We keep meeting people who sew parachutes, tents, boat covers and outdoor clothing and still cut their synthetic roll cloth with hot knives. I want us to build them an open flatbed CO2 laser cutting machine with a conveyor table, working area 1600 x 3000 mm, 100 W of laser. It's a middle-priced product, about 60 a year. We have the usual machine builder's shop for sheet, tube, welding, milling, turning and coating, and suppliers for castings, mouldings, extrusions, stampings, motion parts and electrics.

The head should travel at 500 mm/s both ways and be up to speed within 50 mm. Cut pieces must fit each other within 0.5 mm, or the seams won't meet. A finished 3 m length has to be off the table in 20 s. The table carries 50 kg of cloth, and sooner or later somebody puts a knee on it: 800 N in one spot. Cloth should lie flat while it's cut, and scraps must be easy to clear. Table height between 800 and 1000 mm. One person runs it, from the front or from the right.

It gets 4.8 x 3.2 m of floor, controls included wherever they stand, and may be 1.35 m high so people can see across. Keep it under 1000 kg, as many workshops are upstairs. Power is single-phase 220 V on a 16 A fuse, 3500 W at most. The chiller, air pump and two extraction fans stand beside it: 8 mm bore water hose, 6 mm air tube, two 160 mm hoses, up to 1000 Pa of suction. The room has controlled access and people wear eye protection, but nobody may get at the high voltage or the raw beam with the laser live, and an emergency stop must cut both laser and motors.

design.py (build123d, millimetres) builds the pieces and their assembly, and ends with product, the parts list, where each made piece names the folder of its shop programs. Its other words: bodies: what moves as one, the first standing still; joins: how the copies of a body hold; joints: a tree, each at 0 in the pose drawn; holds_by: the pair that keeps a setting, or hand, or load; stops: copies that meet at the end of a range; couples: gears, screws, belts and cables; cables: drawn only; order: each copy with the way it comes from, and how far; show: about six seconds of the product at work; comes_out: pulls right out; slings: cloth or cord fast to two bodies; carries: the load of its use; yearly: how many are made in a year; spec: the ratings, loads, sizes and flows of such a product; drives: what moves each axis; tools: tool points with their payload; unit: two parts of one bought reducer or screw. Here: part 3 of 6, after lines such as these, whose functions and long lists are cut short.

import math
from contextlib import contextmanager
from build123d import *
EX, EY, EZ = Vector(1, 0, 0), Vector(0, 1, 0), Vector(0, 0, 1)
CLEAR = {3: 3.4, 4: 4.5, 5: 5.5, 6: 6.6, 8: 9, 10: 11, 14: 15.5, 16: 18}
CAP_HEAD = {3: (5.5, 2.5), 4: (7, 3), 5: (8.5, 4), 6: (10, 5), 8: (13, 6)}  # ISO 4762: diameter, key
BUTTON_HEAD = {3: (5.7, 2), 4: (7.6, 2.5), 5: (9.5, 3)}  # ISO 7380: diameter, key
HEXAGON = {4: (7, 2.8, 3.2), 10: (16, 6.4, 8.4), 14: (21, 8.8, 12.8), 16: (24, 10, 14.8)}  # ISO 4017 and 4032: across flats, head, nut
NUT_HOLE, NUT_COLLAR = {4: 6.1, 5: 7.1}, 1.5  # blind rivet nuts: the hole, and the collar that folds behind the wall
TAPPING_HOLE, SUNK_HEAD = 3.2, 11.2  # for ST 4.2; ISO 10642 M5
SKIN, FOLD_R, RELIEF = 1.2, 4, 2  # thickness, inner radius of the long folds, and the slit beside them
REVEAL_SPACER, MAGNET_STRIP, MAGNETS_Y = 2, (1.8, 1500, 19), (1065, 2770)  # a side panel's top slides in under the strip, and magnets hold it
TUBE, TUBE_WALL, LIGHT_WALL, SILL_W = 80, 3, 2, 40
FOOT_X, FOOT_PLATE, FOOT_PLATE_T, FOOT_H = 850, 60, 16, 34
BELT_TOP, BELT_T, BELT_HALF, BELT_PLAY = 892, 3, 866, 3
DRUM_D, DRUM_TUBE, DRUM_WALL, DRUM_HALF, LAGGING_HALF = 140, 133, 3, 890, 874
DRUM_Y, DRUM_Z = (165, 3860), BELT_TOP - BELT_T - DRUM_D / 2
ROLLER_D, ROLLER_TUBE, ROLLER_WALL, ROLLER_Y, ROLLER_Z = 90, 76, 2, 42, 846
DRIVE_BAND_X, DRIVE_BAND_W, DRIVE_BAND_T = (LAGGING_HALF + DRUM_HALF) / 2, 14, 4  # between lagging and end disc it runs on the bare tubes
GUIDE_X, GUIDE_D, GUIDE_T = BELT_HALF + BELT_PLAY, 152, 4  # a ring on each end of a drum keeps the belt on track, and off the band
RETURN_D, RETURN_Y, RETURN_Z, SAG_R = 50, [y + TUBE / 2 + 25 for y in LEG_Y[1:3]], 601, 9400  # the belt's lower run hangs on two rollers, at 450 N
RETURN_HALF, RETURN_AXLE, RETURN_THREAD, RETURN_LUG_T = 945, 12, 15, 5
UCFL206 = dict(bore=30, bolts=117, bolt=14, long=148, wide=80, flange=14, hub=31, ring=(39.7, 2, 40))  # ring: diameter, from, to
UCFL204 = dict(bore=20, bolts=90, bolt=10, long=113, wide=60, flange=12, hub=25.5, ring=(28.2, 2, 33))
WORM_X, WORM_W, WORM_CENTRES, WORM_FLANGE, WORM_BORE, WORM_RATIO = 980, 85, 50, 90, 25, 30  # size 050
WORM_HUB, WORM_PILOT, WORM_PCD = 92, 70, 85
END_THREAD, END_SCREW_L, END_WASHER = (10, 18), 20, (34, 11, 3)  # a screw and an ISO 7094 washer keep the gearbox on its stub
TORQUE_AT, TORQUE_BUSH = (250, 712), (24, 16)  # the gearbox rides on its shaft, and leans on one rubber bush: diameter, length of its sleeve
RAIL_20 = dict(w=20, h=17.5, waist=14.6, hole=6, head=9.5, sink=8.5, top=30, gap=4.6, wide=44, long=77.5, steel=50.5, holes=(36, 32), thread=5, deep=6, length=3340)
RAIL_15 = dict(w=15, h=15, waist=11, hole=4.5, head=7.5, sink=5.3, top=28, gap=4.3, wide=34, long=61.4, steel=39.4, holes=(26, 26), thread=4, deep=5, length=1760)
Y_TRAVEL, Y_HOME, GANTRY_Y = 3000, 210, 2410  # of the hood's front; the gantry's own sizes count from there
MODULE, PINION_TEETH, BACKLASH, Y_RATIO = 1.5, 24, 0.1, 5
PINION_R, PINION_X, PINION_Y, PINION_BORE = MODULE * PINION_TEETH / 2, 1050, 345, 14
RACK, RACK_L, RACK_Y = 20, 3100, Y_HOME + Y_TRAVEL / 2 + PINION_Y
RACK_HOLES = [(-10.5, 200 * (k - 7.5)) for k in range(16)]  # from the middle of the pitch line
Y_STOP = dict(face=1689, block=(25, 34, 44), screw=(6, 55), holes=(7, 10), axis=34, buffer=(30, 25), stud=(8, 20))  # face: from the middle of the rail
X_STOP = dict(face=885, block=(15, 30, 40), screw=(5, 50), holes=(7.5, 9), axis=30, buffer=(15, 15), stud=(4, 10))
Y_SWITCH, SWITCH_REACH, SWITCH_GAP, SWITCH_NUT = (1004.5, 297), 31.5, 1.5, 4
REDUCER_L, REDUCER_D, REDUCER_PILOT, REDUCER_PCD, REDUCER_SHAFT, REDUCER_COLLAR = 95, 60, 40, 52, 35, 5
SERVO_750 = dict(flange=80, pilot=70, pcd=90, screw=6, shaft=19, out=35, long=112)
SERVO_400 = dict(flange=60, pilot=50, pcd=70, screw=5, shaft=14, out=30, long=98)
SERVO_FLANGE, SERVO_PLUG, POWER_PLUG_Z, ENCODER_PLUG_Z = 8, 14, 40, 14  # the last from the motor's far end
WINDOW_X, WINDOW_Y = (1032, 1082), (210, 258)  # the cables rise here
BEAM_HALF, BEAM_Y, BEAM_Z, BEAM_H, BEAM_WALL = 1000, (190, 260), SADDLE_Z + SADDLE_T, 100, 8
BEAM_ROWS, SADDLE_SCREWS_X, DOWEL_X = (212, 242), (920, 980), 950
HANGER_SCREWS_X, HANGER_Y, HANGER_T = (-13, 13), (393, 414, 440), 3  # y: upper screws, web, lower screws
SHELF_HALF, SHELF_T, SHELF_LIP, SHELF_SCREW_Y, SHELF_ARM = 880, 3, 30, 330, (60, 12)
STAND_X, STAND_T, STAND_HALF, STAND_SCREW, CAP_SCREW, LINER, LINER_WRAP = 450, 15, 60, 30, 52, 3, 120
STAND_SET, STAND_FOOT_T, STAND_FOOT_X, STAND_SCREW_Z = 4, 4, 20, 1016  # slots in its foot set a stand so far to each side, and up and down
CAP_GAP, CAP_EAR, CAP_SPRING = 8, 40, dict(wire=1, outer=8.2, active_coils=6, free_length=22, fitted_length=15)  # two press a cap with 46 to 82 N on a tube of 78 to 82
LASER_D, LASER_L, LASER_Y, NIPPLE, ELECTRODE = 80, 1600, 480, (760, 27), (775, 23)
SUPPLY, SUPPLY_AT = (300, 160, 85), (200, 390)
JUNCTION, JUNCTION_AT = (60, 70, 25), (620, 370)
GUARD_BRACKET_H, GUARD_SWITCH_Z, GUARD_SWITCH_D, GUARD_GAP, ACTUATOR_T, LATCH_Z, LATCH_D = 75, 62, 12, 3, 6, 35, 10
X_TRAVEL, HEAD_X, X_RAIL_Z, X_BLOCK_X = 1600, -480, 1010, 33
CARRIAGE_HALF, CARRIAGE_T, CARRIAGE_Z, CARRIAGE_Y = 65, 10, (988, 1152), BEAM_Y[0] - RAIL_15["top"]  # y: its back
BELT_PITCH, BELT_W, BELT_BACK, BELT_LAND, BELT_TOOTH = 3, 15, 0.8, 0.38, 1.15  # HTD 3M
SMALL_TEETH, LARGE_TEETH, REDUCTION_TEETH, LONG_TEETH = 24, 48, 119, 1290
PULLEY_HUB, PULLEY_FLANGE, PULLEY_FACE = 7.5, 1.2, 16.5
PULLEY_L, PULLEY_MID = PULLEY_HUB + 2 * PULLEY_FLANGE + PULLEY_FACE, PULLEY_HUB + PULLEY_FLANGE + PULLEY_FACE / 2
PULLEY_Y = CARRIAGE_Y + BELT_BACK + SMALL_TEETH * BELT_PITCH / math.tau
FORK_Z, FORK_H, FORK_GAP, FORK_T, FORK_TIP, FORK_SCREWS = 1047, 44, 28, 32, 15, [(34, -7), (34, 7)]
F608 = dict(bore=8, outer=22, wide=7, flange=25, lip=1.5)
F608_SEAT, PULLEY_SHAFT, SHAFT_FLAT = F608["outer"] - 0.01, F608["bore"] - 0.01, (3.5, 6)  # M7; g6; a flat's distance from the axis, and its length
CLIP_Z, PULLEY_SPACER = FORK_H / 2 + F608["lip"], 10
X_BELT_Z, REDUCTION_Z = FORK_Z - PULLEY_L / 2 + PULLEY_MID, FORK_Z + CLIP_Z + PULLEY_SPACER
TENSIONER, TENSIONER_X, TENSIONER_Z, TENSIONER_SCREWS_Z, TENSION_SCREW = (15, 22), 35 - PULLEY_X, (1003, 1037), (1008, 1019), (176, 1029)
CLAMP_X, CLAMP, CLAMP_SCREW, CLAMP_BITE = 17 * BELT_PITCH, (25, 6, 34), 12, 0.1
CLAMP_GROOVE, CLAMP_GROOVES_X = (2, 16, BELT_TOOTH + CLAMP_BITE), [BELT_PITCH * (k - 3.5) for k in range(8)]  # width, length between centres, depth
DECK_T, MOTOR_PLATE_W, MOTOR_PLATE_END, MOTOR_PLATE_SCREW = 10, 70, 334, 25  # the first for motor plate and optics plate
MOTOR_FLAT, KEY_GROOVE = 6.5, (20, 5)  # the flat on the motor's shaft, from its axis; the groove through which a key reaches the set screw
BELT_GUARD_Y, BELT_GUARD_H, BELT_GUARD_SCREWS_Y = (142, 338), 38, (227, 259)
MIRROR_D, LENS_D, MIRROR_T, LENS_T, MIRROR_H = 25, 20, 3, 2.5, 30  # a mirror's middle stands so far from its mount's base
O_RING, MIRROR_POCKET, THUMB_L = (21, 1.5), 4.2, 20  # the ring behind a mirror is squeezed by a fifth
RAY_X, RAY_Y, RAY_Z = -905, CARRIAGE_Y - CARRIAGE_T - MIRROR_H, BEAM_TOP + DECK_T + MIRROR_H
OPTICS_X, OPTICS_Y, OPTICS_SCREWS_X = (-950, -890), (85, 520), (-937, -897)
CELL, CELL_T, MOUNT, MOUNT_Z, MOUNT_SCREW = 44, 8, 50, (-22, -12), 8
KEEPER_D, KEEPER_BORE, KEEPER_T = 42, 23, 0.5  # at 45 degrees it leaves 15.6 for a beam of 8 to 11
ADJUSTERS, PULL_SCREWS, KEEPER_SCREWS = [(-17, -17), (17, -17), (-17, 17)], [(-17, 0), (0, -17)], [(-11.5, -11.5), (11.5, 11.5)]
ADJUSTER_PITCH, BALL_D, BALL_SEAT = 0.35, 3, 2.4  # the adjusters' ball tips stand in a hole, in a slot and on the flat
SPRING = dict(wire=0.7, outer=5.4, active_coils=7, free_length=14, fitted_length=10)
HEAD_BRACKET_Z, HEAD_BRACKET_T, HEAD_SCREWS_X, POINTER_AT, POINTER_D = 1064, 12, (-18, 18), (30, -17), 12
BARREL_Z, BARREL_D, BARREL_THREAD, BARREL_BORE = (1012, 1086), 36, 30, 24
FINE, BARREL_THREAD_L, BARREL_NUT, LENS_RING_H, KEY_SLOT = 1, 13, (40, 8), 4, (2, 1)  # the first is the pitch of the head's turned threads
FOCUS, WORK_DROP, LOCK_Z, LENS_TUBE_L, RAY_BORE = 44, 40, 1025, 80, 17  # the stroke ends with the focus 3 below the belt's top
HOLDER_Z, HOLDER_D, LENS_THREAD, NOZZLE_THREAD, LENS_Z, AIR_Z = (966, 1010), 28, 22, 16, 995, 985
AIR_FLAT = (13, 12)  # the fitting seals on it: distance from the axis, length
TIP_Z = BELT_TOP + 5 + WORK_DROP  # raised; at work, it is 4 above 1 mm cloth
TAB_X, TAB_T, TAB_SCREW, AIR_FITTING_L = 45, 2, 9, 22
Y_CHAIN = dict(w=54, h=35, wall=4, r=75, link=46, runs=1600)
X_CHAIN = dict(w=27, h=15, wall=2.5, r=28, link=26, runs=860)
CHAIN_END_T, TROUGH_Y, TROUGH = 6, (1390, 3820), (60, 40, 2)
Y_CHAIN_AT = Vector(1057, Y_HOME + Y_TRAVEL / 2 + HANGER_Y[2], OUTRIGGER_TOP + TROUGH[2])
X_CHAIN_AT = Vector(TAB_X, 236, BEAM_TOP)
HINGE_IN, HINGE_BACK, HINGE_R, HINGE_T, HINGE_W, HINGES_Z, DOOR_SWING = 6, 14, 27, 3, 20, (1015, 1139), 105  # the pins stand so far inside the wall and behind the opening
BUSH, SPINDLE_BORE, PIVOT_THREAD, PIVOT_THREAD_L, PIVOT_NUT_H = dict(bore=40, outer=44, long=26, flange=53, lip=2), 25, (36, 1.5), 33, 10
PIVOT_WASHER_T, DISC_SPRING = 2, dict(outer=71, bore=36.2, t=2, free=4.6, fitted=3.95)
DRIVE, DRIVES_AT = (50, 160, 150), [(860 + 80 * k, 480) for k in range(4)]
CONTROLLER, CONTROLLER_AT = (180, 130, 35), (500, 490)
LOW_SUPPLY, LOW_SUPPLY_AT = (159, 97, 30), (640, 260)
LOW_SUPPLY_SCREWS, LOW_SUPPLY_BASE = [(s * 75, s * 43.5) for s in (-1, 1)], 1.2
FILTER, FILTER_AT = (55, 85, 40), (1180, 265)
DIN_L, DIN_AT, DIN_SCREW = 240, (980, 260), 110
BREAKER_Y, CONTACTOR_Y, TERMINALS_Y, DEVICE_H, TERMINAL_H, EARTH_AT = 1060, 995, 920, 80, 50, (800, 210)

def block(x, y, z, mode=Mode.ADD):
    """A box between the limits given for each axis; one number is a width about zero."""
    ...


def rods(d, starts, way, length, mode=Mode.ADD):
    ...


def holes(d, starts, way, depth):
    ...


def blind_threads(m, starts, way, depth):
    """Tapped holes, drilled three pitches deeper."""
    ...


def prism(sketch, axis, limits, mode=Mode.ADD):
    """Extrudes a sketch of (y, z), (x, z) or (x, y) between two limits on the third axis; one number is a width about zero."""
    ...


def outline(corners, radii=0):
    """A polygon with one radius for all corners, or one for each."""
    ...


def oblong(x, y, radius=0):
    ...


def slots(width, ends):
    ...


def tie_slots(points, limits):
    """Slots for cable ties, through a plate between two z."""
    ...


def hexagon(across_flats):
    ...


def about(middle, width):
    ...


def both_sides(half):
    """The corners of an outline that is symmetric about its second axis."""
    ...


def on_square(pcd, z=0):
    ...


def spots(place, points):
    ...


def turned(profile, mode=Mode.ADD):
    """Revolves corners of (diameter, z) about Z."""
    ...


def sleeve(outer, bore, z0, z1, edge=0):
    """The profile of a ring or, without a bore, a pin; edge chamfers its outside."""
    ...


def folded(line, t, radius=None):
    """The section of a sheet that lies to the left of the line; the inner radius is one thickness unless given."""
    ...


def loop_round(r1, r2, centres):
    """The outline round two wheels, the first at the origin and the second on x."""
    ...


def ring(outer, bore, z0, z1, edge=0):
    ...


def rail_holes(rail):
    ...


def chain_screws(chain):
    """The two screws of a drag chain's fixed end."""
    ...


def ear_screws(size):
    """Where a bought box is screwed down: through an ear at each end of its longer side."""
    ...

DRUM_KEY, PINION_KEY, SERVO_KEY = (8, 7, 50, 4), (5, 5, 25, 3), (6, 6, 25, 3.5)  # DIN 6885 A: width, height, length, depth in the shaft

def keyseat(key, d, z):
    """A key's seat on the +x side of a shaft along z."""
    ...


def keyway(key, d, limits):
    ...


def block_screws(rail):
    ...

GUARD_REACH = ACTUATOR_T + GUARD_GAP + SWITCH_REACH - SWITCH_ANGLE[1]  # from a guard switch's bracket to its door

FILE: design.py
def make_tube_stand():
    with BuildPart() as stand:
        foot, top = BEAM_Z + SHELF_T + STAND_SET + 2 - RAY_Z, -CAP_GAP / 2
        prism(outline(both_sides([(45, foot), (45, -70), (STAND_HALF, -35), (STAND_HALF, top)]), (0, 20, 20, 0) * 2), "X", STAND_T)
        holes(LASER_D + 2 * LINER, [(-STAND_T, 0, 0)], EX, 2 * STAND_T)
        holes(36, [(-STAND_T, 0, foot + 45)], EX, 2 * STAND_T)
        holes(6, [(-STAND_T, s * STAND_SCREW, STAND_SCREW_Z - RAY_Z) for s in (-1, 1)], EX, 2 * STAND_T)
        blind_threads(5, [(0, s * CAP_SCREW, top) for s in (-1, 1)], -EZ, 12)
    return stand.part


def make_tube_cap():
    with BuildPart() as cap:
        prism(outline(both_sides([(STAND_HALF, CAP_GAP / 2), (STAND_HALF, CAP_EAR), (42, CAP_EAR), (25, 55)]), (0, 2, 8, 20, 20, 8, 2, 0)), "X", STAND_T)
        holes(LASER_D + 2 * LINER, [(-STAND_T, 0, 0)], EX, 2 * STAND_T)
        holes(CLEAR[5], [(0, s * CAP_SCREW, 0) for s in (-1, 1)], EZ, CAP_EAR)
    return cap.part


def coil_spring(spring):
    return ring(spring["outer"], spring["outer"] - 2 * spring["wire"], 0, spring["fitted_length"])


def make_cap_spring():
    return coil_spring(CAP_SPRING)


def pitch_radius(teeth):
    return teeth * BELT_PITCH / math.tau


def belt_centres(teeth, n1, n2):
    """The distance of two pulleys in a closed belt."""
    free = (teeth - (n1 + n2) / 2) * BELT_PITCH / 4
    return free + math.sqrt(free ** 2 - (pitch_radius(n1) - pitch_radius(n2)) ** 2 / 2)


X_MOTOR_Y = PULLEY_Y + belt_centres(REDUCTION_TEETH, LARGE_TEETH, SMALL_TEETH)


def motor_plate_blank():
    with BuildPart() as plate:
        prism(oblong(MOTOR_PLATE_W, (BEAM_Y[0] + 11, MOTOR_PLATE_END), 5), "Z", (0, DECK_T))
        holes(SERVO_400["pilot"], [(0, X_MOTOR_Y)], EZ, DECK_T)  # 60 mm servo flange: pilot 50, four M5 on 70
        holes(5, spots(Pos(0, X_MOTOR_Y), on_square(SERVO_400["pcd"])), EZ, DECK_T)
        ends = [[(s * MOTOR_PLATE_SCREW, v) for v in about(y, 5)] for s in (-1, 1) for y in BEAM_ROWS]
        prism(slots(CLEAR[5], ends), "Z", (0, DECK_T), Mode.SUBTRACT)  # it slides to tighten the reduction belt
        blind_threads(4, [(MOTOR_PLATE_W / 2, y, DECK_T / 2) for y in BELT_GUARD_SCREWS_Y], -EX, 8)
    return plate.part


def make_motor_plate():
    with BuildPart() as plate:
        add(motor_plate_blank())
        block(KEY_GROOVE[0], (X_MOTOR_Y, MOTOR_PLATE_END), (DECK_T - KEY_GROOVE[1], DECK_T), Mode.SUBTRACT)
    return plate.part


def make_belt_guard():
    with BuildPart() as guard:  # the leads from the foot cross the reduction belt on it
        half, (front, back), top = MOTOR_PLATE_W / 2 + SKIN, BELT_GUARD_Y, BELT_GUARD_H
        prism(folded(both_sides([(half, 0), (half, top)]), SKIN), "Y", (front + 4, back - 4))
        prism(folded([(back, 0), (back, top), (front, top), (front, 0)], SKIN), "X", 2 * half - 8)
        holes(CLEAR[4], [(half, y, DECK_T / 2) for y in BELT_GUARD_SCREWS_Y], -EX, SKIN)
        tie_slots([(0, y) for y in WINDOW_Y], (top - SKIN, top))
    return guard.part


def make_tension_block():
    with BuildPart() as part:
        wide, deep = TENSIONER
        block(wide, (BEAM_Y[0] - deep, BEAM_Y[0]), TENSIONER_Z)
        holes(CLEAR[5], [(0, BEAM_Y[0], z) for z in TENSIONER_SCREWS_Z], -EY, deep)
        holes(6, [(-wide / 2, *TENSION_SCREW)], EX, wide)
    return part.part


def make_pulley_fork():
    with BuildPart() as fork:
        back = BEAM_Y[0] - PULLEY_Y
        half = [(-FORK_TIP, FORK_H / 2), (-FORK_TIP, FORK_GAP / 2), (20, FORK_GAP / 2)]
        corners = [(50, FORK_H / 2), *half, *[(x, -z) for x, z in half[::-1]], (50, -FORK_H / 2)]
        prism(outline(corners, (2, 0, 0, 6.5, 6.5, 0, 0, 2)), "Y", (back - FORK_T, back))
        holes(F608_SEAT, [(0, 0, -FORK_H)], EZ, 2 * FORK_H)  # reamed in line for two F608
        prism(slots(CLEAR[6], [[(v, z) for v in about(x, 6)] for x, z in FORK_SCREWS]), "Y", (back - FORK_T, back), Mode.SUBTRACT)  # it slides to tighten the long belt
    return fork.part


JACKSHAFT_TOP, IDLER_TOP = REDUCTION_Z + 26 - FORK_Z, CLIP_Z + 3
FLATS_Z = [z + PULLEY_HUB / 2 for z in (-PULLEY_L / 2, REDUCTION_Z - FORK_Z)]
CLIP_GROOVE = (6, CLIP_Z, CLIP_Z + 0.75)  # DIN 6799


def pulley_shaft_profile(top):
    """An 8 mm shaft with a head under the lower bearing."""
    d = PULLEY_SHAFT
    return [(0, -CLIP_Z - 3), (11, -CLIP_Z - 3), (11, -CLIP_Z), (d, -CLIP_Z), (d, top - 0.5), (d - 1, top), (0, top)]


def make_jackshaft():
    with BuildPart() as shaft:
        turned(pulley_shaft_profile(JACKSHAFT_TOP))
        for z in FLATS_Z:  # under the pulleys' set screws
            block(PULLEY_SHAFT, (-PULLEY_SHAFT, -SHAFT_FLAT[0]), about(z, SHAFT_FLAT[1]), Mode.SUBTRACT)
    return shaft.part


def make_idler_shaft():
    with BuildPart() as shaft:
        turned(pulley_shaft_profile(IDLER_TOP))
        turned(sleeve(F608["bore"], *CLIP_GROOVE), Mode.SUBTRACT)
    return shaft.part


# The three mirrors: z is the mirror's normal, y points away from the face that its mount stands on
MIRROR_1 = Plane((RAY_X, LASER_Y, RAY_Z), x_dir=(1, 1, 0), z_dir=(1, -1, 0)).location
MIRROR_2 = Plane((RAY_X, RAY_Y, RAY_Z), x_dir=(-1, 1, 0), z_dir=(1, 1, 0)).location
MIRROR_3 = Plane((0, RAY_Y, RAY_Z), x_dir=(1, 0, -1), z_dir=(-1, 0, -1)).location
MOUNT_SCREWS = [(s * MOUNT_SCREW, -MIRROR_H, sum(MOUNT_Z) / 2) for s in (-1, 1)]
CLAMP_SCREWS = [(s * CLAMP_X, z) for s in (-1, 1) for z in about(X_BELT_Z, 2 * CLAMP_SCREW)]


def make_optics_plate():
    with BuildPart() as plate:
        prism(oblong(OPTICS_X, OPTICS_Y, 8), "Z", (0, DECK_T))
        ends = [[(x, v) for v in about(y, 6)] for x in OPTICS_SCREWS_X for y in BEAM_ROWS]
        prism(slots(CLEAR[5], ends), "Z", (0, DECK_T), Mode.SUBTRACT)  # it slides to bring the second mirror in line with the head
        holes(CLEAR[4], [(p.X, p.Y) for place in (MIRROR_1, MIRROR_2) for p in spots(place, MOUNT_SCREWS)], EZ, DECK_T)
    return plate.part


def make_mirror_mount():
    with BuildPart() as mount:
        prism(oblong(MOUNT, (-MIRROR_H, MOUNT / 2), (0, 0, 5, 5)), "Z", MOUNT_Z)
        holes(4, ADJUSTERS, -EZ, MOUNT)  # M4 x 0.35
        holes(CLEAR[3], PULL_SCREWS, -EZ, MOUNT)
        blind_threads(4, MOUNT_SCREWS, EY, 8)
    return mount.part


def make_mirror_cell():
    with BuildPart() as cell:
        prism(oblong(CELL, CELL, 4), "Z", (-CELL_T, 0))
        holes(MIRROR_D + 0.2, [(0, 0)], -EZ, MIRROR_POCKET)
        holes(3, PULL_SCREWS + KEEPER_SCREWS, -EZ, CELL_T)
        pivot, (x, y), _ = ADJUSTERS
        holes(BALL_SEAT, [pivot], -EZ, CELL_T)
        prism(slots(BALL_SEAT, [[(v, y) for v in about(x, 3)]]), "Z", (-CELL_T, 0), Mode.SUBTRACT)
    return cell.part


def make_mirror_keeper():
    with BuildPart() as keeper:
        turned(sleeve(KEEPER_D, KEEPER_BORE, 0, KEEPER_T))
        holes(CLEAR[3], KEEPER_SCREWS, EZ, KEEPER_T)
    return keeper.part


def make_mirror_spring():
    return coil_spring(SPRING)


def make_carriage_plate():
    with BuildPart() as plate:
        prism(oblong(2 * CARRIAGE_HALF, CARRIAGE_Z, 4), "Y", (-CARRIAGE_T, 0))
        blocks = [(s * X_BLOCK_X + u, X_RAIL_Z + v) for s in (-1, 1) for u, v, _ in block_screws(RAIL_15)]
        head = [(x, HEAD_BRACKET_Z + HEAD_BRACKET_T / 2) for x in HEAD_SCREWS_X] + [(p.X, p.Z) for p in spots(MIRROR_3, MOUNT_SCREWS)]
        holes(CLEAR[4], [(x, 0, z) for x, z in blocks + head + CLAMP_SCREWS], -EY, CARRIAGE_T)
        blind_threads(4, [(x, -CARRIAGE_T / 2, CARRIAGE_Z[1]) for x in about(TAB_X, 2 * TAB_SCREW)], -EZ, 8)
    return plate.part


def make_belt_clamp():
    with BuildPart() as clamp:
        width, long, depth = CLAMP_GROOVE
        block(CLAMP[0], (0, CLAMP[1]), CLAMP[2])
        prism(slots(width, [[(x, z) for z in about(0, long)] for x in CLAMP_GROOVES_X]), "Y", (0, depth), Mode.SUBTRACT)  # for HTD 3M teeth
        holes(4, [(0, 0, s * CLAMP_SCREW) for s in (-1, 1)], EY, CLAMP[1])
    return clamp.part


def make_chain_tab():
    with BuildPart() as tab:
        prism(oblong(34, (CARRIAGE_Y - CARRIAGE_T - 2, X_CHAIN_AT.Y + 14), 3), "Z", (0, TAB_T))
        holes(CLEAR[4], [(s * TAB_SCREW, y) for s in (-1, 1) for y in (CARRIAGE_Y - CARRIAGE_T / 2, X_CHAIN_AT.Y)], EZ, TAB_T)
    return tab.part


# Cutting head: about the ray, at the heights of the raised head

def make_head_bracket():
    with BuildPart() as bracket:
        front = POINTER_AT[1] - POINTER_D / 2 - 5
        prism(oblong((-25, 45), (front, MIRROR_H), (6, 6, 0, 0)), "Z", (0, HEAD_BRACKET_T))
        holes(BARREL_THREAD + 0.1, [(0, 0)], EZ, HEAD_BRACKET_T)
        holes(POINTER_D, [POINTER_AT], EZ, HEAD_BRACKET_T)
        holes(4, [(POINTER_AT[0], front, HEAD_BRACKET_T / 2)], EY, 8)
        blind_threads(4, [(x, MIRROR_H, HEAD_BRACKET_T / 2) for x in HEAD_SCREWS_X], -EY, 8)
    return bracket.part


def barrel_profile():
    low, top = BARREL_Z
    outside = [(BARREL_D, low), (BARREL_D, HEAD_BRACKET_Z), (BARREL_THREAD, HEAD_BRACKET_Z), (BARREL_THREAD, top - 0.7), (BARREL_THREAD - 1.4, top)]
    return [(BARREL_BORE, low), *outside, (BARREL_BORE, top)]


def make_head_barrel():
    with BuildPart() as barrel:
        turned(barrel_profile())  # M30 x 1 at the top
        for way in (-EX, -EY):  # stop screw and thumb screw
            holes(4, [(0, 0, LOCK_Z)], way, BARREL_D)
    return barrel.part


def make_barrel_nut():
    return ring(BARREL_NUT[0], BARREL_THREAD, 0, BARREL_NUT[1], 0.5)  # M30 x 1


GUIDE_SLOT = (4.2, 9.5)  # width; its floor from the axis


def lens_tube_profile():
    d, shoulder = BARREL_BORE - 0.05, HOLDER_Z[1]
    low, top = shoulder - 8, shoulder + LENS_TUBE_L
    return [(RAY_BORE, low), (LENS_THREAD - 1.4, low), (LENS_THREAD, low + 0.7), (LENS_THREAD, shoulder - 2), (20.5, shoulder - 2), (20.5, shoulder), (d, shoulder), (d, top - 0.5), (d - 1, top), (RAY_BORE, top)]


def make_lens_tube():
    with BuildPart() as tube:
        turned(lens_tube_profile())  # M22 x 1 at the bottom
        prism(slots(GUIDE_SLOT[0], [((0, LOCK_Z), (0, LOCK_Z + FOCUS))]), "X", (-BARREL_D, -GUIDE_SLOT[1]), Mode.SUBTRACT)
    return tube.part

def lens_holder_profile():
    low, top = HOLDER_Z
    relief = [(LENS_THREAD, LENS_Z + 3.5), (LENS_THREAD + 0.4, LENS_Z + 3.5), (LENS_THREAD + 0.4, LENS_Z + 1.5)]
    seat = [(LENS_D + 0.2, LENS_Z + 1.5), (LENS_D + 0.2, LENS_Z), (RAY_BORE, LENS_Z)]  # for a 20 mm lens
    return [(NOZZLE_THREAD, low), (HOLDER_D, low), (HOLDER_D, top - 0.5), (HOLDER_D - 1, top), (LENS_THREAD, top), *relief, *seat, (RAY_BORE, low + 9), (NOZZLE_THREAD, low + 9)]


def make_lens_holder():
    with BuildPart() as holder:
        turned(lens_holder_profile())  # M22 x 1 above the lens, M16 x 1 for the nozzle
        block((AIR_FLAT[0], HOLDER_D), HOLDER_D, about(AIR_Z, AIR_FLAT[1]), Mode.SUBTRACT)
        holes(5, [(0, 0, AIR_Z)], EX, HOLDER_D)
    return holder.part


def make_lens_ring():
    with BuildPart() as keeper:
        turned(sleeve(LENS_THREAD, RAY_BORE, 0, LENS_RING_H))  # M22 x 1
        block(2 * LENS_THREAD, KEY_SLOT[0], (LENS_RING_H - KEY_SLOT[1], LENS_RING_H), Mode.SUBTRACT)  # for the ring key
    return keeper.part


NOZZLE_BORES = ((12, 18), (7, 8), (3, 0))  # diameter, and down to how far from the tip: they clear the cone of light from the whole lens
DRILL_CONE = 0.3  # of a 118 degree point, in diameters


def nozzle_profile():
    tip = TIP_Z - HOLDER_Z[0]
    outside = [(5, tip), (22, -7), (22, 0), (14.5, 0), (14.5, 2), (NOZZLE_THREAD, 2), (NOZZLE_THREAD, 7.3), (NOZZLE_THREAD - 1.4, 8)]
    steps = [corner for (d, z), (below, _) in zip(NOZZLE_BORES, NOZZLE_BORES[1:]) for corner in ((d, tip + z), (below, tip + z - DRILL_CONE * (d - below)))]
    return [(NOZZLE_BORES[-1][0], tip), *outside, (NOZZLE_BORES[0][0], 8), *steps]


def make_nozzle():
    with BuildPart() as nozzle:
        turned(nozzle_profile())  # M16 x 1
    return nozzle.part


# Standard parts: a screw's origin is under its head

def shank(m, length):
    return [(0, -length), (0.76 * m, -length), (m, 0.12 * m - length), (m, 0)]


def make_cap_screw(m, length):
    with BuildPart() as screw:
        head, key = CAP_HEAD[m]
        turned([*shank(m, length), (head, 0), (head, 0.9 * m), (0.9 * head, m), (0, m)])
        prism(hexagon(key), "Z", (0.45 * m, m), Mode.SUBTRACT)
    return screw.part


def make_button_screw(m, length):
    with BuildPart() as screw:
        head, key = BUTTON_HEAD[m]
        turned([*shank(m, length), (head, 0), (head, 0.08 * m), (0.9 * head, 0.22 * m), (0.43 * head, 0.55 * m), (0, 0.55 * m)])
        prism(hexagon(key), "Z", (0.2 * m, m), Mode.SUBTRACT)
    return screw.part


def make_countersunk_screw(m, length):
    with BuildPart() as screw:  # its origin is the top of its head
        turned([*shank(m, length)[:-1], (m, (m - SUNK_HEAD) / 2), (SUNK_HEAD, 0), (0, 0)])
        prism(hexagon(BUTTON_HEAD[m][1]), "Z", (-0.38 * m, 0), Mode.SUBTRACT)
    return screw.part


def make_set_screw(m, length):
    with BuildPart() as screw:
        turned([*shank(m, length), (0, 0)])
        prism(hexagon(m / 2), "Z", (-0.39 * length, 0), Mode.SUBTRACT)
    return screw.part


THUMB_HEAD = [(8, 0), (8, 6), (15, 6), (16, 6.5), (16, 9), (15, 9.5), (0, 9.5)]  # DIN 464 M4


def make_thumb_screw():
    with BuildPart() as screw:
        turned([*shank(4, THUMB_L), *THUMB_HEAD])
    return screw.part


def make_mirror_adjuster():
    with BuildPart() as screw:
        turned([*shank(4, THUMB_L - BALL_D / 2), *THUMB_HEAD])
        with Locations((0, 0, BALL_D / 2 - THUMB_L)):
            Sphere(BALL_D / 2)
    return screw.part


def make_adjuster_nut():
    return ring(8, 4, 0, 3, 0.3)


def make_tapping_screw():
    with BuildPart() as screw:
        turned([(0, -9.5), (0.8, -9.5), (4.2, -6.1), (4.2, 0), (8, 0), (8, 2), (5.2, 3.5), (0, 3.5)])
    return screw.part


def hexagon_head(across_flats, high):
    corners = across_flats / math.cos(math.radians(30))
    prism(hexagon(across_flats), "Z", (0, high))
    turned([(0, 0), (across_flats - 0.2, 0), (corners + 0.2, 0.07 * across_flats), (corners + 0.2, high - 0.07 * across_flats), (across_flats - 0.2, high), (0, high)], Mode.INTERSECT)


def make_bolt(m, length):
    with BuildPart() as bolt:
        hexagon_head(*HEXAGON[m][:2])
        turned([(0, -length), (m - 1.2, -length), (m, 0.6 - length), (m, 0), (0, 0)])
    return bolt.part


def make_nut(m):
    with BuildPart() as nut:
        across_flats, _, high = HEXAGON[m]
        hexagon_head(across_flats, high)
        holes(m, [(0, 0)], EZ, high)
    return nut.part


RIVET_NUTS = {"Frame rivet nut": (5, LIGHT_WALL), "Long rivet nut": (5, TUBE_WALL), "Shelf rivet nut": (4, SHELF_T), "Hood rivet nut": (5, SKIN)}  # thread, wall


def rivet_nut(m, wall):
    with BuildPart() as nut:  # as set; its small head, which sinks flush into the wall, is left out
        body, collar, neck = NUT_HOLE[m], NUT_HOLE[m] + 2.5, wall + NUT_COLLAR
        long = neck + m + 0.5
        turned([(m, -long), (body, -long), (body, -neck), (collar, -neck), (collar, -wall), (body, -wall), (body, 0), (m + 0.6, 0), (m + 0.6, -neck), (m, -neck)])
    return nut.part


def make_frame_rivet_nut():
    return rivet_nut(*RIVET_NUTS["Frame rivet nut"])


def make_long_rivet_nut():
    return rivet_nut(*RIVET_NUTS["Long rivet nut"])


def make_shelf_rivet_nut():
    return rivet_nut(*RIVET_NUTS["Shelf rivet nut"])


def make_hood_rivet_nut():
    return rivet_nut(*RIVET_NUTS["Hood rivet nut"])


WASHER = {4: (9, 4.3, 0.8), 6: (12, 6.4, 1.6), 10: (20, 10.5, 2), 14: (28, 15, 2.5)}  # ISO 7089


def make_washer(m):
    return ring(*WASHER[m][:2], 0, WASHER[m][2])


def make_end_screw():
    return make_bolt(END_THREAD[0], END_SCREW_L)


def make_end_washer():
    return ring(*END_WASHER[:2], 0, END_WASHER[2])


def make_reveal_spacer():
    return ring(10, 5.3, 0, REVEAL_SPACER)


def make_pulley_spacer():
    return ring(12, 8.2, 0, PULLEY_SPACER)


def make_magnetic_strip():
    with BuildPart() as strip:
        block(*MAGNET_STRIP)
    return strip.part


def make_mirror_ring():
    with BuildPart() as seal:
        Torus(sum(O_RING) / 2, O_RING[1] / 2)
    return seal.part


def make_dowel(d, length):
    return ring(d, 0, 0, length, d / 10)


def make_shaft_clip():
    with BuildPart() as clip:
        turned(sleeve(12, 6, 0, 0.7))
        block((0, 6), 5.2, 2, Mode.SUBTRACT)
    return clip.part


def parallel_key(key, d):
    with BuildPart() as part:
        width, height, long, depth = key
        prism(slots(width, [[(0, v) for v in about(0, long - width)]]), "X", (d / 2 - depth, d / 2 - depth + height))
    return part.part


def make_drum_key():
    return parallel_key(DRUM_KEY, WORM_BORE)


def make_pinion_key():
    return parallel_key(PINION_KEY, PINION_BORE)


def make_levelling_foot():
    with BuildPart() as foot:
        turned([(0, 0), (78, 0), (78, 4), (80, 4), (80, 9), (36, 18), (30, 22.5), (12, 22.5), (12, FOOT_H - 9), (16, FOOT_H - 9), (16, FOOT_H + 99), (14, FOOT_H + 100), (0, FOOT_H + 100)])
        prism(hexagon(24), "Z", (FOOT_H - 9, FOOT_H))
    return foot.part


def rubber_buffer(stop):
    with BuildPart() as buffer:
        d, long = stop["buffer"]
        turned([*shank(*stop["stud"]), (d, 0), (d, long - 1), (d - 2, long), (0, long)])
    return buffer.part


def make_y_buffer():
    return rubber_buffer(Y_STOP)


def make_x_buffer():
    return rubber_buffer(X_STOP)


def make_pivot_bush():
    with BuildPart() as bush:
        bore, seat, long, flange, lip = BUSH.values()
        outer = seat + 0.05  # as sold, for an H7 seat
        turned([(bore, lip), (bore, lip - long), (outer, lip - long), (outer, 0), (flange, 0), (flange, lip)])
    return bush.part


def make_pivot_nut():
    with BuildPart() as nut:
        turned(sleeve(55, PIVOT_THREAD[0], 0, PIVOT_NUT_H, 1))
        with PolarLocations(27, 4):
            Box(5, 6, 30, mode=Mode.SUBTRACT)
    return nut.part


def make_thrust_washer():
    return ring(BUSH["flange"], DISC_SPRING["bore"], 0, PIVOT_WASHER_T)


def make_disc_spring():
    with BuildPart() as spring:  # as fitted, standing on its inner edge
        outer, bore, t, _, high = DISC_SPRING.values()
        turned([(bore, 0), (bore + 2, 0), (outer, high - t), (outer, high), (outer - 2, high), (bore, t)])
    return spring.part


def make_torque_bush():
    return ring(TORQUE_BUSH[0] + 0.5, 13, *about(0, TORQUE_BUSH[1] - 2), 1)  # squeezed in its lug


def make_torque_bush_sleeve():
    return ring(13, 8.2, *about(0, TORQUE_BUSH[1]))


def make_door_hinge():
    with BuildPart() as leaf:  # its pin is the z axis; the wall lies toward +x, the door toward -y
        knuckle = HINGE_W + 1
        block((HINGE_IN - 2, HINGE_IN), (-8, 24), knuckle + 2 * HINGE_T)
        prism(oblong((-5, HINGE_IN), 10, (4, 0, 0, 4)), "Z", knuckle + 2 * HINGE_T)
        block((-5, HINGE_IN), 16, knuckle, Mode.SUBTRACT)
        Cylinder(2, knuckle)
    return leaf.part


def make_door_hinge_arm():
    with BuildPart() as arm:  # the gooseneck swings out round the edge of the opening
        turned(sleeve(2 * HINGE_R + HINGE_T, 2 * HINGE_R - HINGE_T, *about(0, HINGE_W)))
        block((-2 * HINGE_R, HINGE_IN), (-2 * HINGE_R, HINGE_T / 2), HINGE_W, Mode.INTERSECT)
        block((-HINGE_R, 0), HINGE_T, HINGE_W)
        block((HINGE_IN - HINGE_T, HINGE_IN), (-HINGE_R - 30, -HINGE_R), HINGE_W)
        Cylinder(4.5, HINGE_W + 0.8)
        Cylinder(2.05, 2 * HINGE_W, mode=Mode.SUBTRACT)
    return arm.part


def make_push_latch():
    with BuildPart() as latch:  # its collar lies on z = 0, its magnet on the door
        d, tip = LATCH_D + 0.04, GUARD_REACH
        turned([(0, -12), (d - 1, -12), (d, -11), (d, 0), (12, 0), (12, tip - 8), (7, tip - 8), (7, tip - 3), (9, tip - 3), (9, tip), (0, tip)])
    return latch.part


def make_neck_grommet():
    with BuildPart() as grommet:
        hole, lip, top = SPINDLE_BORE, SPINDLE_BORE + 3, TUBE_WALL + 2
        turned([(19, -2), (hole, -2), (lip, 0), (hole, 0), (hole, TUBE_WALL), (lip + 3, TUBE_WALL), (lip, top), (19, top)])
    return grommet.part


def make_neck_plug():
    with BuildPart() as plug:  # its ribs are drawn as one wall, pressed to the tube's size
        inner = TUBE - 2 * TUBE_WALL
        prism(oblong(TUBE, TUBE, 2 * TUBE_WALL), "Y", (0, 4))
        prism(oblong(inner, inner, TUBE_WALL), "Y", (-16, 0))
        prism(oblong(inner - 4, inner - 4, 1), "Y", (-16, 0), Mode.SUBTRACT)
    return plug.part


# Guides, bearings and drives

def rail_section(rail, play):
    w, n, h = rail["w"] / 2 + play, rail["waist"] / 2 + play, rail["h"]
    return outline(both_sides([(w, -play), (w, 0.45 * h), (n, 0.58 * h), (n, 0.68 * h), (w, 0.8 * h), (w, 0.95 * h + play), (w - 0.05 * h, h + play)]))


def profile_rail(rail):
    with BuildPart() as part:
        prism(rail_section(rail, 0), "X", rail["length"])
        for d, depth in ((rail["hole"], rail["h"]), (rail["head"], rail["sink"])):
            holes(d, [(x, 0, rail["h"]) for x in rail_holes(rail)], -EZ, depth)
    return part.part


def rail_block(rail):
    with BuildPart() as part:
        block(rail["steel"], rail["wide"], (rail["gap"], rail["top"]))
        block(rail["long"], rail["wide"] - 1, (rail["gap"], rail["top"] - 1))  # end caps with wipers
        prism(rail_section(rail, 0.15), "X", rail["long"], Mode.SUBTRACT)
        holes(rail["thread"], block_screws(rail), -EZ, rail["deep"])
    return part.part


def make_y_rail():
    return profile_rail(RAIL_20)


def make_y_block():
    return rail_block(RAIL_20)


def make_x_rail():
    return profile_rail(RAIL_15)


def make_x_block():
    return rail_block(RAIL_15)


PRESSURE = math.radians(20)


def make_rack():
    with BuildPart() as rack:  # its pitch line is the y axis, with a gap at the middle
        pitch, corners = math.pi * MODULE, []
        gaps = int(RACK_L / 2 / pitch - 0.5)
        flank = [(x, (pitch + BACKLASH) / 4 + x * math.tan(PRESSURE)) for x in (-1.25 * MODULE, MODULE)]
        for k in range(-gaps, gaps + 1):
            corners += [(x, k * pitch - y) for x, y in flank[::-1]] + [(x, k * pitch + y) for x, y in flank]
        back = [(MODULE, RACK_L / 2), (MODULE - RACK, RACK_L / 2), (MODULE - RACK, -RACK_L / 2), (MODULE, -RACK_L / 2)]
        prism(Face(Wire.make_polygon(corners + back)), "Z", (0, RACK))
        for d, depth in ((6, RACK), (9.5, 6)):
            holes(d, [(x, y, RACK) for x, y in RACK_HOLES], -EZ, depth)
    return rack.part


PINION_L, PINION_HUB, PINION_SCREW_Z = 35, 26, 24
PINION_Z, PINION_KEY_Z = -REDUCER_COLLAR - PINION_L, -(REDUCER_COLLAR + REDUCER_SHAFT) / 2  # from the reducer's face


def make_pinion():
    with BuildPart() as pinion:
        def on_flank(tooth, side, r):
            angle = math.acos(min(1, PINION_R * math.cos(PRESSURE) / r))
            half = (math.pi * MODULE - BACKLASH) / 4 / PINION_R + math.tan(PRESSURE) - PRESSURE - math.tan(angle) + angle
            return Vector(r, 0).rotate(Axis.Z, 360 * tooth / PINION_TEETH + side * math.degrees(half))

        radii = [PINION_R + k * MODULE for k in (-1.25, -0.7, -0.35, 0, 0.5, 1)]
        prism(Face(Wire.make_polygon([on_flank(k, s, r) for k in range(PINION_TEETH) for s in (-1, 1) for r in radii[::-s]])), "Z", (0, RACK))
        rods(PINION_HUB, [(0, 0)], EZ, PINION_L)
        holes(PINION_BORE, [(0, 0)], EZ, PINION_L)
        keyway(PINION_KEY, PINION_BORE, (0, PINION_L))
        holes(4, [(0, 0, PINION_SCREW_Z)], EY, PINION_HUB)
    return pinion.part


def servo_case(servo):
    with BuildPart() as case:  # the flange lies on z = 0, the plugs look along -y
        half, long = servo["flange"] / 2, servo["long"]
        flat = (servo["pcd"] / 2 - servo["screw"] - 0.5) * math.sqrt(2) - half
        prism(oblong(2 * half, 2 * half, 4), "Z", (-SERVO_FLANGE, 0))
        prism(outline(both_sides([(flat, -half), (half, -flat), (half, flat), (flat, half)]), 2), "Z", (2 * ENCODER_PLUG_Z - long, 0))
        rods(2 * half - 8, [(0, 0, -long)], EZ, long)  # encoder cap
        rods(servo["pilot"] - 0.03, [(0, 0)], EZ, 3)
        for size, z in ((20, -POWER_PLUG_Z), (16, ENCODER_PLUG_Z - long)):
            block(size, (-half - SERVO_PLUG, 0), about(z, size))
        holes(half + 1, [(0, 0, -12)], -EZ, long - 45)
        holes(servo["shaft"] + 0.1, [(0, 0, 3)], -EZ, long - 10)
        holes(CLEAR[servo["screw"]], on_square(servo["pcd"]), -EZ, SERVO_FLANGE)
    return case.part


def servo_rotor(servo):
    with BuildPart() as rotor:
        turned(sleeve(servo["shaft"], 0, 15 - servo["long"], servo["out"], 0.5))
        rods(servo["flange"] / 2, [(0, 0, -12.1)], -EZ, servo["long"] - 45.2)
    return rotor.part


def make_large_servo_stator():
    return servo_case(SERVO_750)


def make_large_servo_rotor():
    with BuildPart() as rotor:  # with its key
        add(servo_rotor(SERVO_750))
        add(Pos(0, 0, SERVO_750["out"] - 15) * parallel_key(SERVO_KEY, SERVO_750["shaft"]))
    return rotor.part


def make_small_servo_stator():
    return servo_case(SERVO_400)


def make_small_servo_rotor():
    with BuildPart() as rotor:
        add(servo_rotor(SERVO_400))
        block(SERVO_400["shaft"], (-SERVO_400["shaft"], -MOTOR_FLAT), (5, SERVO_400["out"]), Mode.SUBTRACT)
    return rotor.part


def make_planetary_case():
    with BuildPart() as case:  # its output face lies on z = 0
        rods(REDUCER_PILOT - 0.03, [(0, 0)], -EZ, 3)
        rods(REDUCER_D, [(0, 0)], EZ, REDUCER_L)
        prism(oblong(SERVO_750["flange"], SERVO_750["flange"], 4), "Z", (REDUCER_L - 30, REDUCER_L))
        for d, depth in ((SERVO_750["pilot"], 4), (26, 8), (17.1, 2 * REDUCER_L)):
            holes(d, [(0, 0, REDUCER_L)], -EZ, depth)
        holes(36, [(0, 0, 8)], EZ, 80)
        holes(5, on_square(REDUCER_PCD), EZ, 10)
        holes(6, on_square(SERVO_750["pcd"], REDUCER_L), -EZ, 14)
    return case.part


def make_planetary_output():
    with BuildPart() as output:
        shoulder = -REDUCER_COLLAR
        turned([(0, -REDUCER_SHAFT), (PINION_BORE - 1, -REDUCER_SHAFT), (PINION_BORE, 0.5 - REDUCER_SHAFT), (PINION_BORE, shoulder), (17, shoulder), (17, 8.1), (34, 8.1), (34, 44), (0, 44)])
        keyseat(PINION_KEY, PINION_BORE, PINION_KEY_Z)
    return output.part


def make_planetary_input():
    with BuildPart() as sun:  # sun shaft with its hub
        turned([(0, 44.5), (10, 44.5), (10, 56), (32, 56), (32, 87.5), (SERVO_750["shaft"], 87.5), (SERVO_750["shaft"], 59), (0, 59)])
        keyway(SERVO_KEY, SERVO_750["shaft"], (59, REDUCER_L))
    return sun.part


WORM_INPUT = Pos(WORM_W / 2, WORM_CENTRES, -WORM_FLANGE)
WORM_SCREWS = [(0, y, z) for y, z, _ in on_square(WORM_PCD)]


def make_worm_case():
    with BuildPart() as case:  # its hollow shaft lies on x, its mounting face on x = 0
        prism(oblong((-60, 84), 120, 14), "X", (0, WORM_W))
        rods(56, [WORM_INPUT.position], EZ, WORM_FLANGE)
        block(*(about(at, SERVO_750["flange"]) for at in (WORM_W / 2, WORM_CENTRES)), (-WORM_FLANGE, 14 - WORM_FLANGE))
        rods(WORM_PILOT, [(-2.5, 0, 0)], EX, WORM_W + 5)
        holes(40.1, [(-2.5, 0, 0)], EX, WORM_W + 5)
        holes(77, [(WORM_W / 2 - 12.1, 0, 0)], EX, 24.2)
        for d, z, depth in ((SERVO_750["pilot"], 0, 4), (30.1, 0, 40.1), (16.1, 0, WORM_FLANGE), (25, WORM_FLANGE - 28.1, 56.2)):
            holes(d, spots(WORM_INPUT, [(0, 0, z)]), EZ, depth)
        holes(6, spots(WORM_INPUT, on_square(SERVO_750["pcd"])), EZ, 14)
        holes(8, WORM_SCREWS, EX, 10)
    return case.part


def make_worm_wheel():
    with BuildPart() as wheel:
        turned(sleeve(40, WORM_BORE, *about(WORM_W / 2, WORM_HUB)))
        turned(sleeve(74, WORM_BORE, *about(WORM_W / 2, 24)))
        keyway(DRUM_KEY, WORM_BORE, about(WORM_W / 2, WORM_HUB))
    return wheel.part


def make_worm_shaft():
    with BuildPart() as worm:
        low, top = about(WORM_FLANGE, 56)
        turned([(0, 36), (SERVO_750["shaft"], 36), (SERVO_750["shaft"], 5), (30, 5), (30, 40), (16, 40), (16, low), (24, low), (24, top), (0, top)])
        keyway(SERVO_KEY, SERVO_750["shaft"], (0, 36))
    return worm.part


def flange_unit(unit):
    with BuildPart() as housing:  # with the insert's outer ring
        lobe = loop_round(unit["wide"] / 2, (unit["long"] - unit["bolts"]) / 2, unit["bolts"] / 2)
        for turn in (0, 180):
            prism(lobe.rotate(Axis.Z, turn), "Z", (0, unit["flange"]))
        turned(sleeve(unit["wide"] - 4, 0, 0, unit["hub"], 3))
        holes(unit["ring"][0] + 0.1, [(0, 0)], EZ, unit["hub"])
        holes(unit["ring"][0] + 8.1, [(0, 0, 10.9)], EZ, 10.2)
        holes(unit["bolt"] + 2, [(x, 0) for x in about(0, unit["bolts"])], EZ, unit["flange"])
    return housing.part


def flange_unit_ring(unit):
    with BuildPart() as inner:  # with its balls
        d, low, top = unit["ring"]
        turned(sleeve(d, unit["bore"], low, top))
        turned(sleeve(d + 8, unit["bore"], 11, 21))
        holes(6, [(0, 0, top - 4)], EY, d)
    return inner.part


def make_drum_bearing():
    return flange_unit(UCFL206)


def make_drum_bearing_inner_ring():
    return flange_unit_ring(UCFL206)


def make_roller_bearing():
    return flange_unit(UCFL204)


def make_roller_bearing_inner_ring():
    return flange_unit_ring(UCFL204)


def make_pulley_bearing():
    with BuildPart() as bearing:  # its flange lies on z = 0
        _, outer, wide, flange, lip = F608.values()
        turned([(12.1, lip - wide), (outer, lip - wide), (outer, 0), (flange, 0), (flange, lip), (12.1, lip), (12.1, 0.05), (17.1, 0.05), (17.1, -4.05), (12.1, -4.05)])
    return bearing.part


def make_pulley_bearing_inner_ring():
    with BuildPart() as inner:
        turned(sleeve(12, F608["bore"], F608["lip"] - F608["wide"], F608["lip"]))
        turned(sleeve(17, F608["bore"], -4, 0))
    return inner.part


def flat_belt(d1, d2, centres, t, width):
    with BuildPart() as belt:
        prism(loop_round(d1 / 2 + t, d2 / 2 + t, centres), "X", width)
        prism(loop_round(d1 / 2, d2 / 2, centres), "X", width, Mode.SUBTRACT)
    return belt.part


def sag_centre(a, reach_a, b, reach_b):
    """The middle of the arc in which the belt hangs from a to b, so far from each."""
    span = b - a
    angle = math.acos((span.length ** 2 + reach_a ** 2 - reach_b ** 2) / (2 * span.length * reach_a))
    return a + span.normalized().rotate(Axis.Z, math.degrees(angle)) * reach_a


def belt_outline(t):
    """So far outside the belt's inner face: over the grid, round the drums, and hanging on the return rollers."""
    front, rear = [Vector(y, DRUM_Z) for y in DRUM_Y]
    drum, roller, sag = DRUM_D / 2 + t, t - BELT_T - RETURN_D / 2, SAG_R + t
    wheels = [(front, drum), *((Vector(y, RETURN_Z), roller) for y in RETURN_Y), (rear, drum)]
    with BuildSketch() as shape:
        with BuildLine():
            here = front + EY * drum
            Line(rear + EY * drum, here)
            for (a, ra), (b, rb) in zip(wheels, wheels[1:]):
                centre = sag_centre(a, sag - ra, b, sag - rb)
                leaves, meets = [centre + (wheel - centre).normalized() * sag for wheel in (a, b)]
                RadiusArc(here, leaves, -ra)
                RadiusArc(leaves, meets, -sag)
                here = meets
            RadiusArc(here, rear + EY * drum, -drum)
        make_face()
    return shape.sketch


def make_mesh_belt():
    with BuildPart() as belt:  # the weave is drawn closed
        prism(belt_outline(BELT_T), "X", 2 * BELT_HALF)
        prism(belt_outline(0), "X", 2 * BELT_HALF, Mode.SUBTRACT)
    return belt.part


def make_return_roller():
    with BuildPart() as roller:  # with a bearing cap and a guide flange at each end
        turned(sleeve(RETURN_D, RETURN_D - 3, -GUIDE_X, GUIDE_X))
        for s in (-1, 1):
            turned(sleeve(RETURN_D + 20, RETURN_D - 3, *sorted((s * GUIDE_X, s * (GUIDE_X + GUIDE_T)))))
            turned(sleeve(RETURN_D - 2, RETURN_AXLE + 0.1, *sorted((s * (GUIDE_X - 10), s * DRUM_HALF))))
    return roller.part


def make_return_axle():
    with BuildPart() as axle:
        turned(sleeve(RETURN_AXLE, 0, -RETURN_HALF, RETURN_HALF))
        for way in (EZ, -EZ):
            rods(RETURN_AXLE + 5, [way * (DRUM_HALF + 0.1)], way, 1)  # circlip
            holes(8, [way * RETURN_HALF], -way, RETURN_THREAD)
    return axle.part


def make_roller_band():
    return flat_belt(ROLLER_TUBE, DRUM_TUBE, math.hypot(DRUM_Y[0] - ROLLER_Y, DRUM_Z - ROLLER_Z), DRIVE_BAND_T, DRIVE_BAND_W)


def on_belt(teeth, n1, n2, s, h):
    """The point that lies s along a toothed belt, clockwise from the far side of its first pulley, and h outside its pitch line."""
    r1, r2, centres = pitch_radius(n1), pitch_radius(n2), belt_centres(teeth, n1, n2)
    lean = math.asin((r1 - r2) / centres)
    run, wrap = centres * math.cos(lean), r2 * (math.pi - 2 * lean)
    s = (s - r1 * (math.pi / 2 + lean)) % (teeth * BELT_PITCH)
    if s < run:
        return (r1 + h) * math.sin(lean) + s * math.cos(lean), (r1 + h) * math.cos(lean) - s * math.sin(lean)
    if s < run + wrap:
        turn = math.pi / 2 - lean - (s - run) / r2
        return centres + (r2 + h) * math.cos(turn), (r2 + h) * math.sin(turn)
    s -= run + wrap
    if s < run:
        return centres + (r2 + h) * math.sin(lean) - s * math.cos(lean), -(r2 + h) * math.cos(lean) - s * math.sin(lean)
    turn = lean - math.pi / 2 - (s - run) / r1
    return (r1 + h) * math.cos(turn), (r1 + h) * math.sin(turn)


def toothed_belt(teeth, n1, n2):
    with BuildPart() as belt:
        tooth = both_sides([(-0.9, -BELT_LAND), (-0.45, -BELT_LAND - BELT_TOOTH)])
        inside = Wire.make_polygon([on_belt(teeth, n1, n2, k * BELT_PITCH + u, h) for k in range(teeth) for u, h in tooth])
        back = loop_round(pitch_radius(n1) + BELT_BACK, pitch_radius(n2) + BELT_BACK, belt_centres(teeth, n1, n2))
        prism(Face(back.wire(), [inside]), "Z", BELT_W)
    return belt.part


def make_long_belt():
    return toothed_belt(LONG_TEETH, SMALL_TEETH, SMALL_TEETH)  # its two ends meet between the clamps; drawn closed


def make_reduction_belt():
    return toothed_belt(REDUCTION_TEETH, LARGE_TEETH, SMALL_TEETH)


def toothed_pulley(teeth, bore):
    with BuildPart() as pulley:  # its hub's end lies on z = 0
        r = pitch_radius(teeth) - BELT_LAND - 0.02
        groove = [(r, -1.05), (r - 1.28, -0.7), (r - 1.28, 0.7), (r, 1.05)]
        corners = [Vector(radius, 0).rotate(Axis.Z, 360 * k / teeth + math.degrees(u / r)) for k in range(teeth) for radius, u in groove]
        prism(Face(Wire.make_polygon(corners)), "Z", (PULLEY_HUB, PULLEY_L))
        rods(round(2 * r + 4), [(0, 0, PULLEY_HUB), (0, 0, PULLEY_L - PULLEY_FLANGE)], EZ, PULLEY_FLANGE)
        rods(bore + 8, [(0, 0)], EZ, PULLEY_HUB)
        holes(bore, [(0, 0)], EZ, PULLEY_L)
        holes(4, [(0, 0, PULLEY_HUB / 2)], -EY, bore + 8)
    return pulley.part


def make_small_pulley():
    return toothed_pulley(SMALL_TEETH, F608["bore"])


def make_large_pulley():
    return toothed_pulley(LARGE_TEETH, F608["bore"])


def make_motor_pulley():
    return toothed_pulley(SMALL_TEETH, SERVO_400["shaft"])


Y_CHAIN_OUT, X_CHAIN_OUT = GANTRY_Y + HANGER_Y[2] - Y_CHAIN_AT.Y, -HEAD_X  # from the fixed to the moving end


def drag_chain(chain, out):
    w, h, wall, r, link, runs = chain.values()
    turn, middle = (runs + out) / 2, h / 2 + r
    with BuildPart() as part:
        with BuildSketch() as side:
            with Locations((turn, middle)):
                Circle(r + h / 2)
                Circle(r - h / 2, mode=Mode.SUBTRACT)
                Rectangle(2 * middle, 4 * middle, align=(Align.MAX, Align.CENTER), mode=Mode.SUBTRACT)
            add(oblong((-24, turn), (0, h)))
            add(oblong((out - 15, turn), (2 * r, 2 * r + h)))
        for s in (-1, 1):
            prism(side.sketch, "Y", (s * w / 2, s * (w / 2 - wall)))
        links = [Pos(turn - link * k, 0, middle) for k in range(1, int(turn / link))] + [Pos(turn - link * k, 0, middle) * Rot(0, 180, 0) for k in range(1, int((turn - out) / link) + 1)]
        links += [Pos(turn, 0, middle) * Rot(0, -angle, 0) for angle in (30, 70, 110, 150)]
        with Locations([place * Pos(0, 0, -r + s * (h - wall) / 2) for place in links for s in (-1, 1)]):
            Box(link / 3, w - 2 * wall, wall - 1)
        block((-24, 0), w, (0, wall))
        holes(CLEAR[4], chain_screws(chain), EZ, wall)
    return part.part


def make_y_drag_chain():
    return drag_chain(Y_CHAIN, Y_CHAIN_OUT)


def make_x_drag_chain():
    return drag_chain(X_CHAIN, X_CHAIN_OUT)


def chain_end(x, y, screws):
    with BuildPart() as end:
        block(x, y, (0.2 - CHAIN_END_T, 0))
        holes(4, [(u, 0) for u in screws], -EZ, CHAIN_END_T)
    return end.part


def make_y_chain_end():
    return chain_end(44, 30, HANGER_SCREWS_X)


def make_x_chain_end():
    return chain_end(30, X_CHAIN["w"], about(0, 2 * TAB_SCREW))


# Laser and optics

def make_laser_tube():
    with BuildPart() as tube:  # along z, the anode at the top
        jacket, neck = NIPPLE[0] - 30, LASER_L / 2 - 15
        turned(sleeve(LASER_D, 0, -jacket, jacket, 6))
        turned(sleeve(LASER_D - 5, 0, 3 - jacket, jacket - 3, 5), Mode.SUBTRACT)
        turned(sleeve(30, 0, -neck, neck))
        holes(9, [(0, 0, -neck)], EZ, 2 * neck)
        for s in (-1, 1):
            rods(8, [(s * NIPPLE[1], 0, s * jacket)], EZ * s, 30)  # water
            rods(3, [(0, -ELECTRODE[1], s * ELECTRODE[0])], EY, 9)  # electrodes
    return tube.part


def make_laser_end_cap():
    return ring(34, 12, 0, 15, 1)


def make_anode_boot():
    with BuildPart() as boot:  # over the pin and the end cap, with a sleeve for the lead
        neck, end = LASER_L / 2 - 15, LASER_L / 2
        turned(sleeve(40, 0, NIPPLE[0] + 5, end + 3, 1))
        rods(12, [(0, 0, ELECTRODE[0])], -EY, 44)
        turned([(0, NIPPLE[0]), (30, NIPPLE[0]), (30, neck), (34, neck), (34, end), (0, end)], Mode.SUBTRACT)
        holes(6.2, [(0, 0, ELECTRODE[0])], -EY, 44)
    return boot.part


def make_tube_liner():
    with BuildPart() as liner:  # the tube squeezes it by 0.2
        section = oblong((LASER_D / 2 - 0.2, LASER_D / 2 + LINER), STAND_T)
        revolve(section.moved(Rot(0, 0, -LINER_WRAP / 2) * Plane.XZ.location), Axis.Z, LINER_WRAP)
    return liner.part


def make_mirror():
    return ring(MIRROR_D, 0, -MIRROR_T, 0)


def make_lens():
    return ring(LENS_D, 0, 0, LENS_T)


def make_pointer():
    return ring(POINTER_D - 0.05, 0, -35, 0, 1)


def make_air_fitting():
    with BuildPart() as fitting:
        turned([(2.5, -4.5), (5, -4.5), (5, 0), (9, 0), (9, 9), (11, 9), (11, AIR_FITTING_L), (2.5, AIR_FITTING_L)])
        prism(hexagon(10), "Z", (1, 9))
        holes(2.5, [(0, 0)], EZ, AIR_FITTING_L)
    return fitting.part


# Electrics

def barrel_switch(d):
    with BuildPart() as switch:
        rods(d, [(0, 0)], -EZ, SWITCH_REACH)
        prism(hexagon(d + 5), "Z", (0, SWITCH_NUT))
    return switch.part


def make_proximity_switch():
    return barrel_switch(8)


def make_guard_switch():
    return barrel_switch(GUARD_SWITCH_D)


def make_guard_actuator():
    return ring(GUARD_SWITCH_D + 2, 0, 0, ACTUATOR_T, 0.5)


EAR_T = 2


def eared_box(size):
    prism(oblong(*size[:2], 2), "Z", (0, size[2]))
    for x, y in ear_screws(size):
        block(about(x, 14 if x else size[0] - 10), about(y, 14 if y else size[1] - 10), (0, EAR_T))
    holes(CLEAR[4], ear_screws(size), EZ, EAR_T)


def cooling_slots(at, count, long):
    with Locations(at):
        with GridLocations(8, 1, count, 1):
            Box(3, long, 3, mode=Mode.SUBTRACT)


DRIVE_PLUG_Y, DRIVE_PLUG = 16, 12


def make_servo_drive():
    with BuildPart() as drive:
        eared_box(DRIVE)
        for way, z in ((1, (97, 147)), (-1, (60, 90)), (-1, (105, 135))):  # motor and encoder, mains, control
            block(about(DRIVE_PLUG_Y, 14), (0, way * (DRIVE[1] / 2 + DRIVE_PLUG)), z)
        block(36, (50, 66), about(DRIVE[2], 2), Mode.SUBTRACT)  # display
        cooling_slots((0, -25, DRIVE[2]), 5, 80)
    return drive.part


def make_motion_controller():
    with BuildPart() as controller:
        eared_box(CONTROLLER)
        for s in (-1, 1):  # the steps over its two rows of plug-in terminals
            block(CONTROLLER[0], about(s * CONTROLLER[1] / 2, 30), about(CONTROLLER[2], 16), Mode.SUBTRACT)
    return controller.part


def make_laser_supply():
    with BuildPart() as supply:
        eared_box(SUPPLY)
        cooling_slots((60, 0, SUPPLY[2]), 12, 110)
        holes(76, [(-80, 0, SUPPLY[2])], -EZ, 3)  # fan
    return supply.part


def make_mains_filter():
    with BuildPart() as box:
        eared_box(FILTER)
    return box.part


def make_sensor_junction():
    with BuildPart() as box:
        eared_box(JUNCTION)
    return box.part


def make_control_supply():
    with BuildPart() as supply:
        long, wide, high = LOW_SUPPLY
        block(long, wide, (0, high))
        block(about(long / 2, 34), wide, about(high, 16), Mode.SUBTRACT)  # terminals
        cooling_slots((-8, 0, high), 15, 76)
        for x, y in LOW_SUPPLY_SCREWS:
            block(about(x, 12), about(y, 12), (LOW_SUPPLY_BASE, high), Mode.SUBTRACT)
        holes(CLEAR[3], LOW_SUPPLY_SCREWS, EZ, high)
    return supply.part


def make_top_hat_rail():
    with BuildPart() as rail:  # EN 60715, 35 x 7.5
        prism(folded(both_sides([(-17.5, 6.5), (-13.5, 6.5), (-13.5, 0)]), 1, 0.6), "X", DIN_L)
        holes(CLEAR[4], [(s * DIN_SCREW, 0) for s in (-1, 1)], EZ, 1)
    return rail.part


def rail_device(wide, tall, deep, poles):
    """A device that clips on the top-hat rail, with a screw terminal above and below for each pole."""
    with BuildPart() as device:
        prism(outline(both_sides([(tall / 2, 4), (tall / 2, 50), (tall / 4, 50), (tall / 4, deep)])), "X", wide)
        block(wide, 29, (0, 7.5), Mode.SUBTRACT)
        block(wide, 35, (6.5, 7.5), Mode.SUBTRACT)
        holes(5, [(wide * ((k + 0.5) / poles - 0.5), s * 3 * tall / 8, 50) for k in range(poles) for s in (-1, 1)], -EZ, 4)
    return device.part


def make_circuit_breaker():
    return rail_device(36, DEVICE_H, 75, 2)


def make_contactor():
    return rail_device(45, DEVICE_H, 90, 4)


def make_terminal_row():
    return rail_device(72, TERMINAL_H, 54, 9)


def make_earth_lug():
    with BuildPart() as lug:
        turned(sleeve(10, 5.3, 0, 1))
        block((4, 18), 6, (0, 1))
        block((9, 18), 6, (0, 6))
    return lug.part


TOOTHED_WASHER_T = 0.6
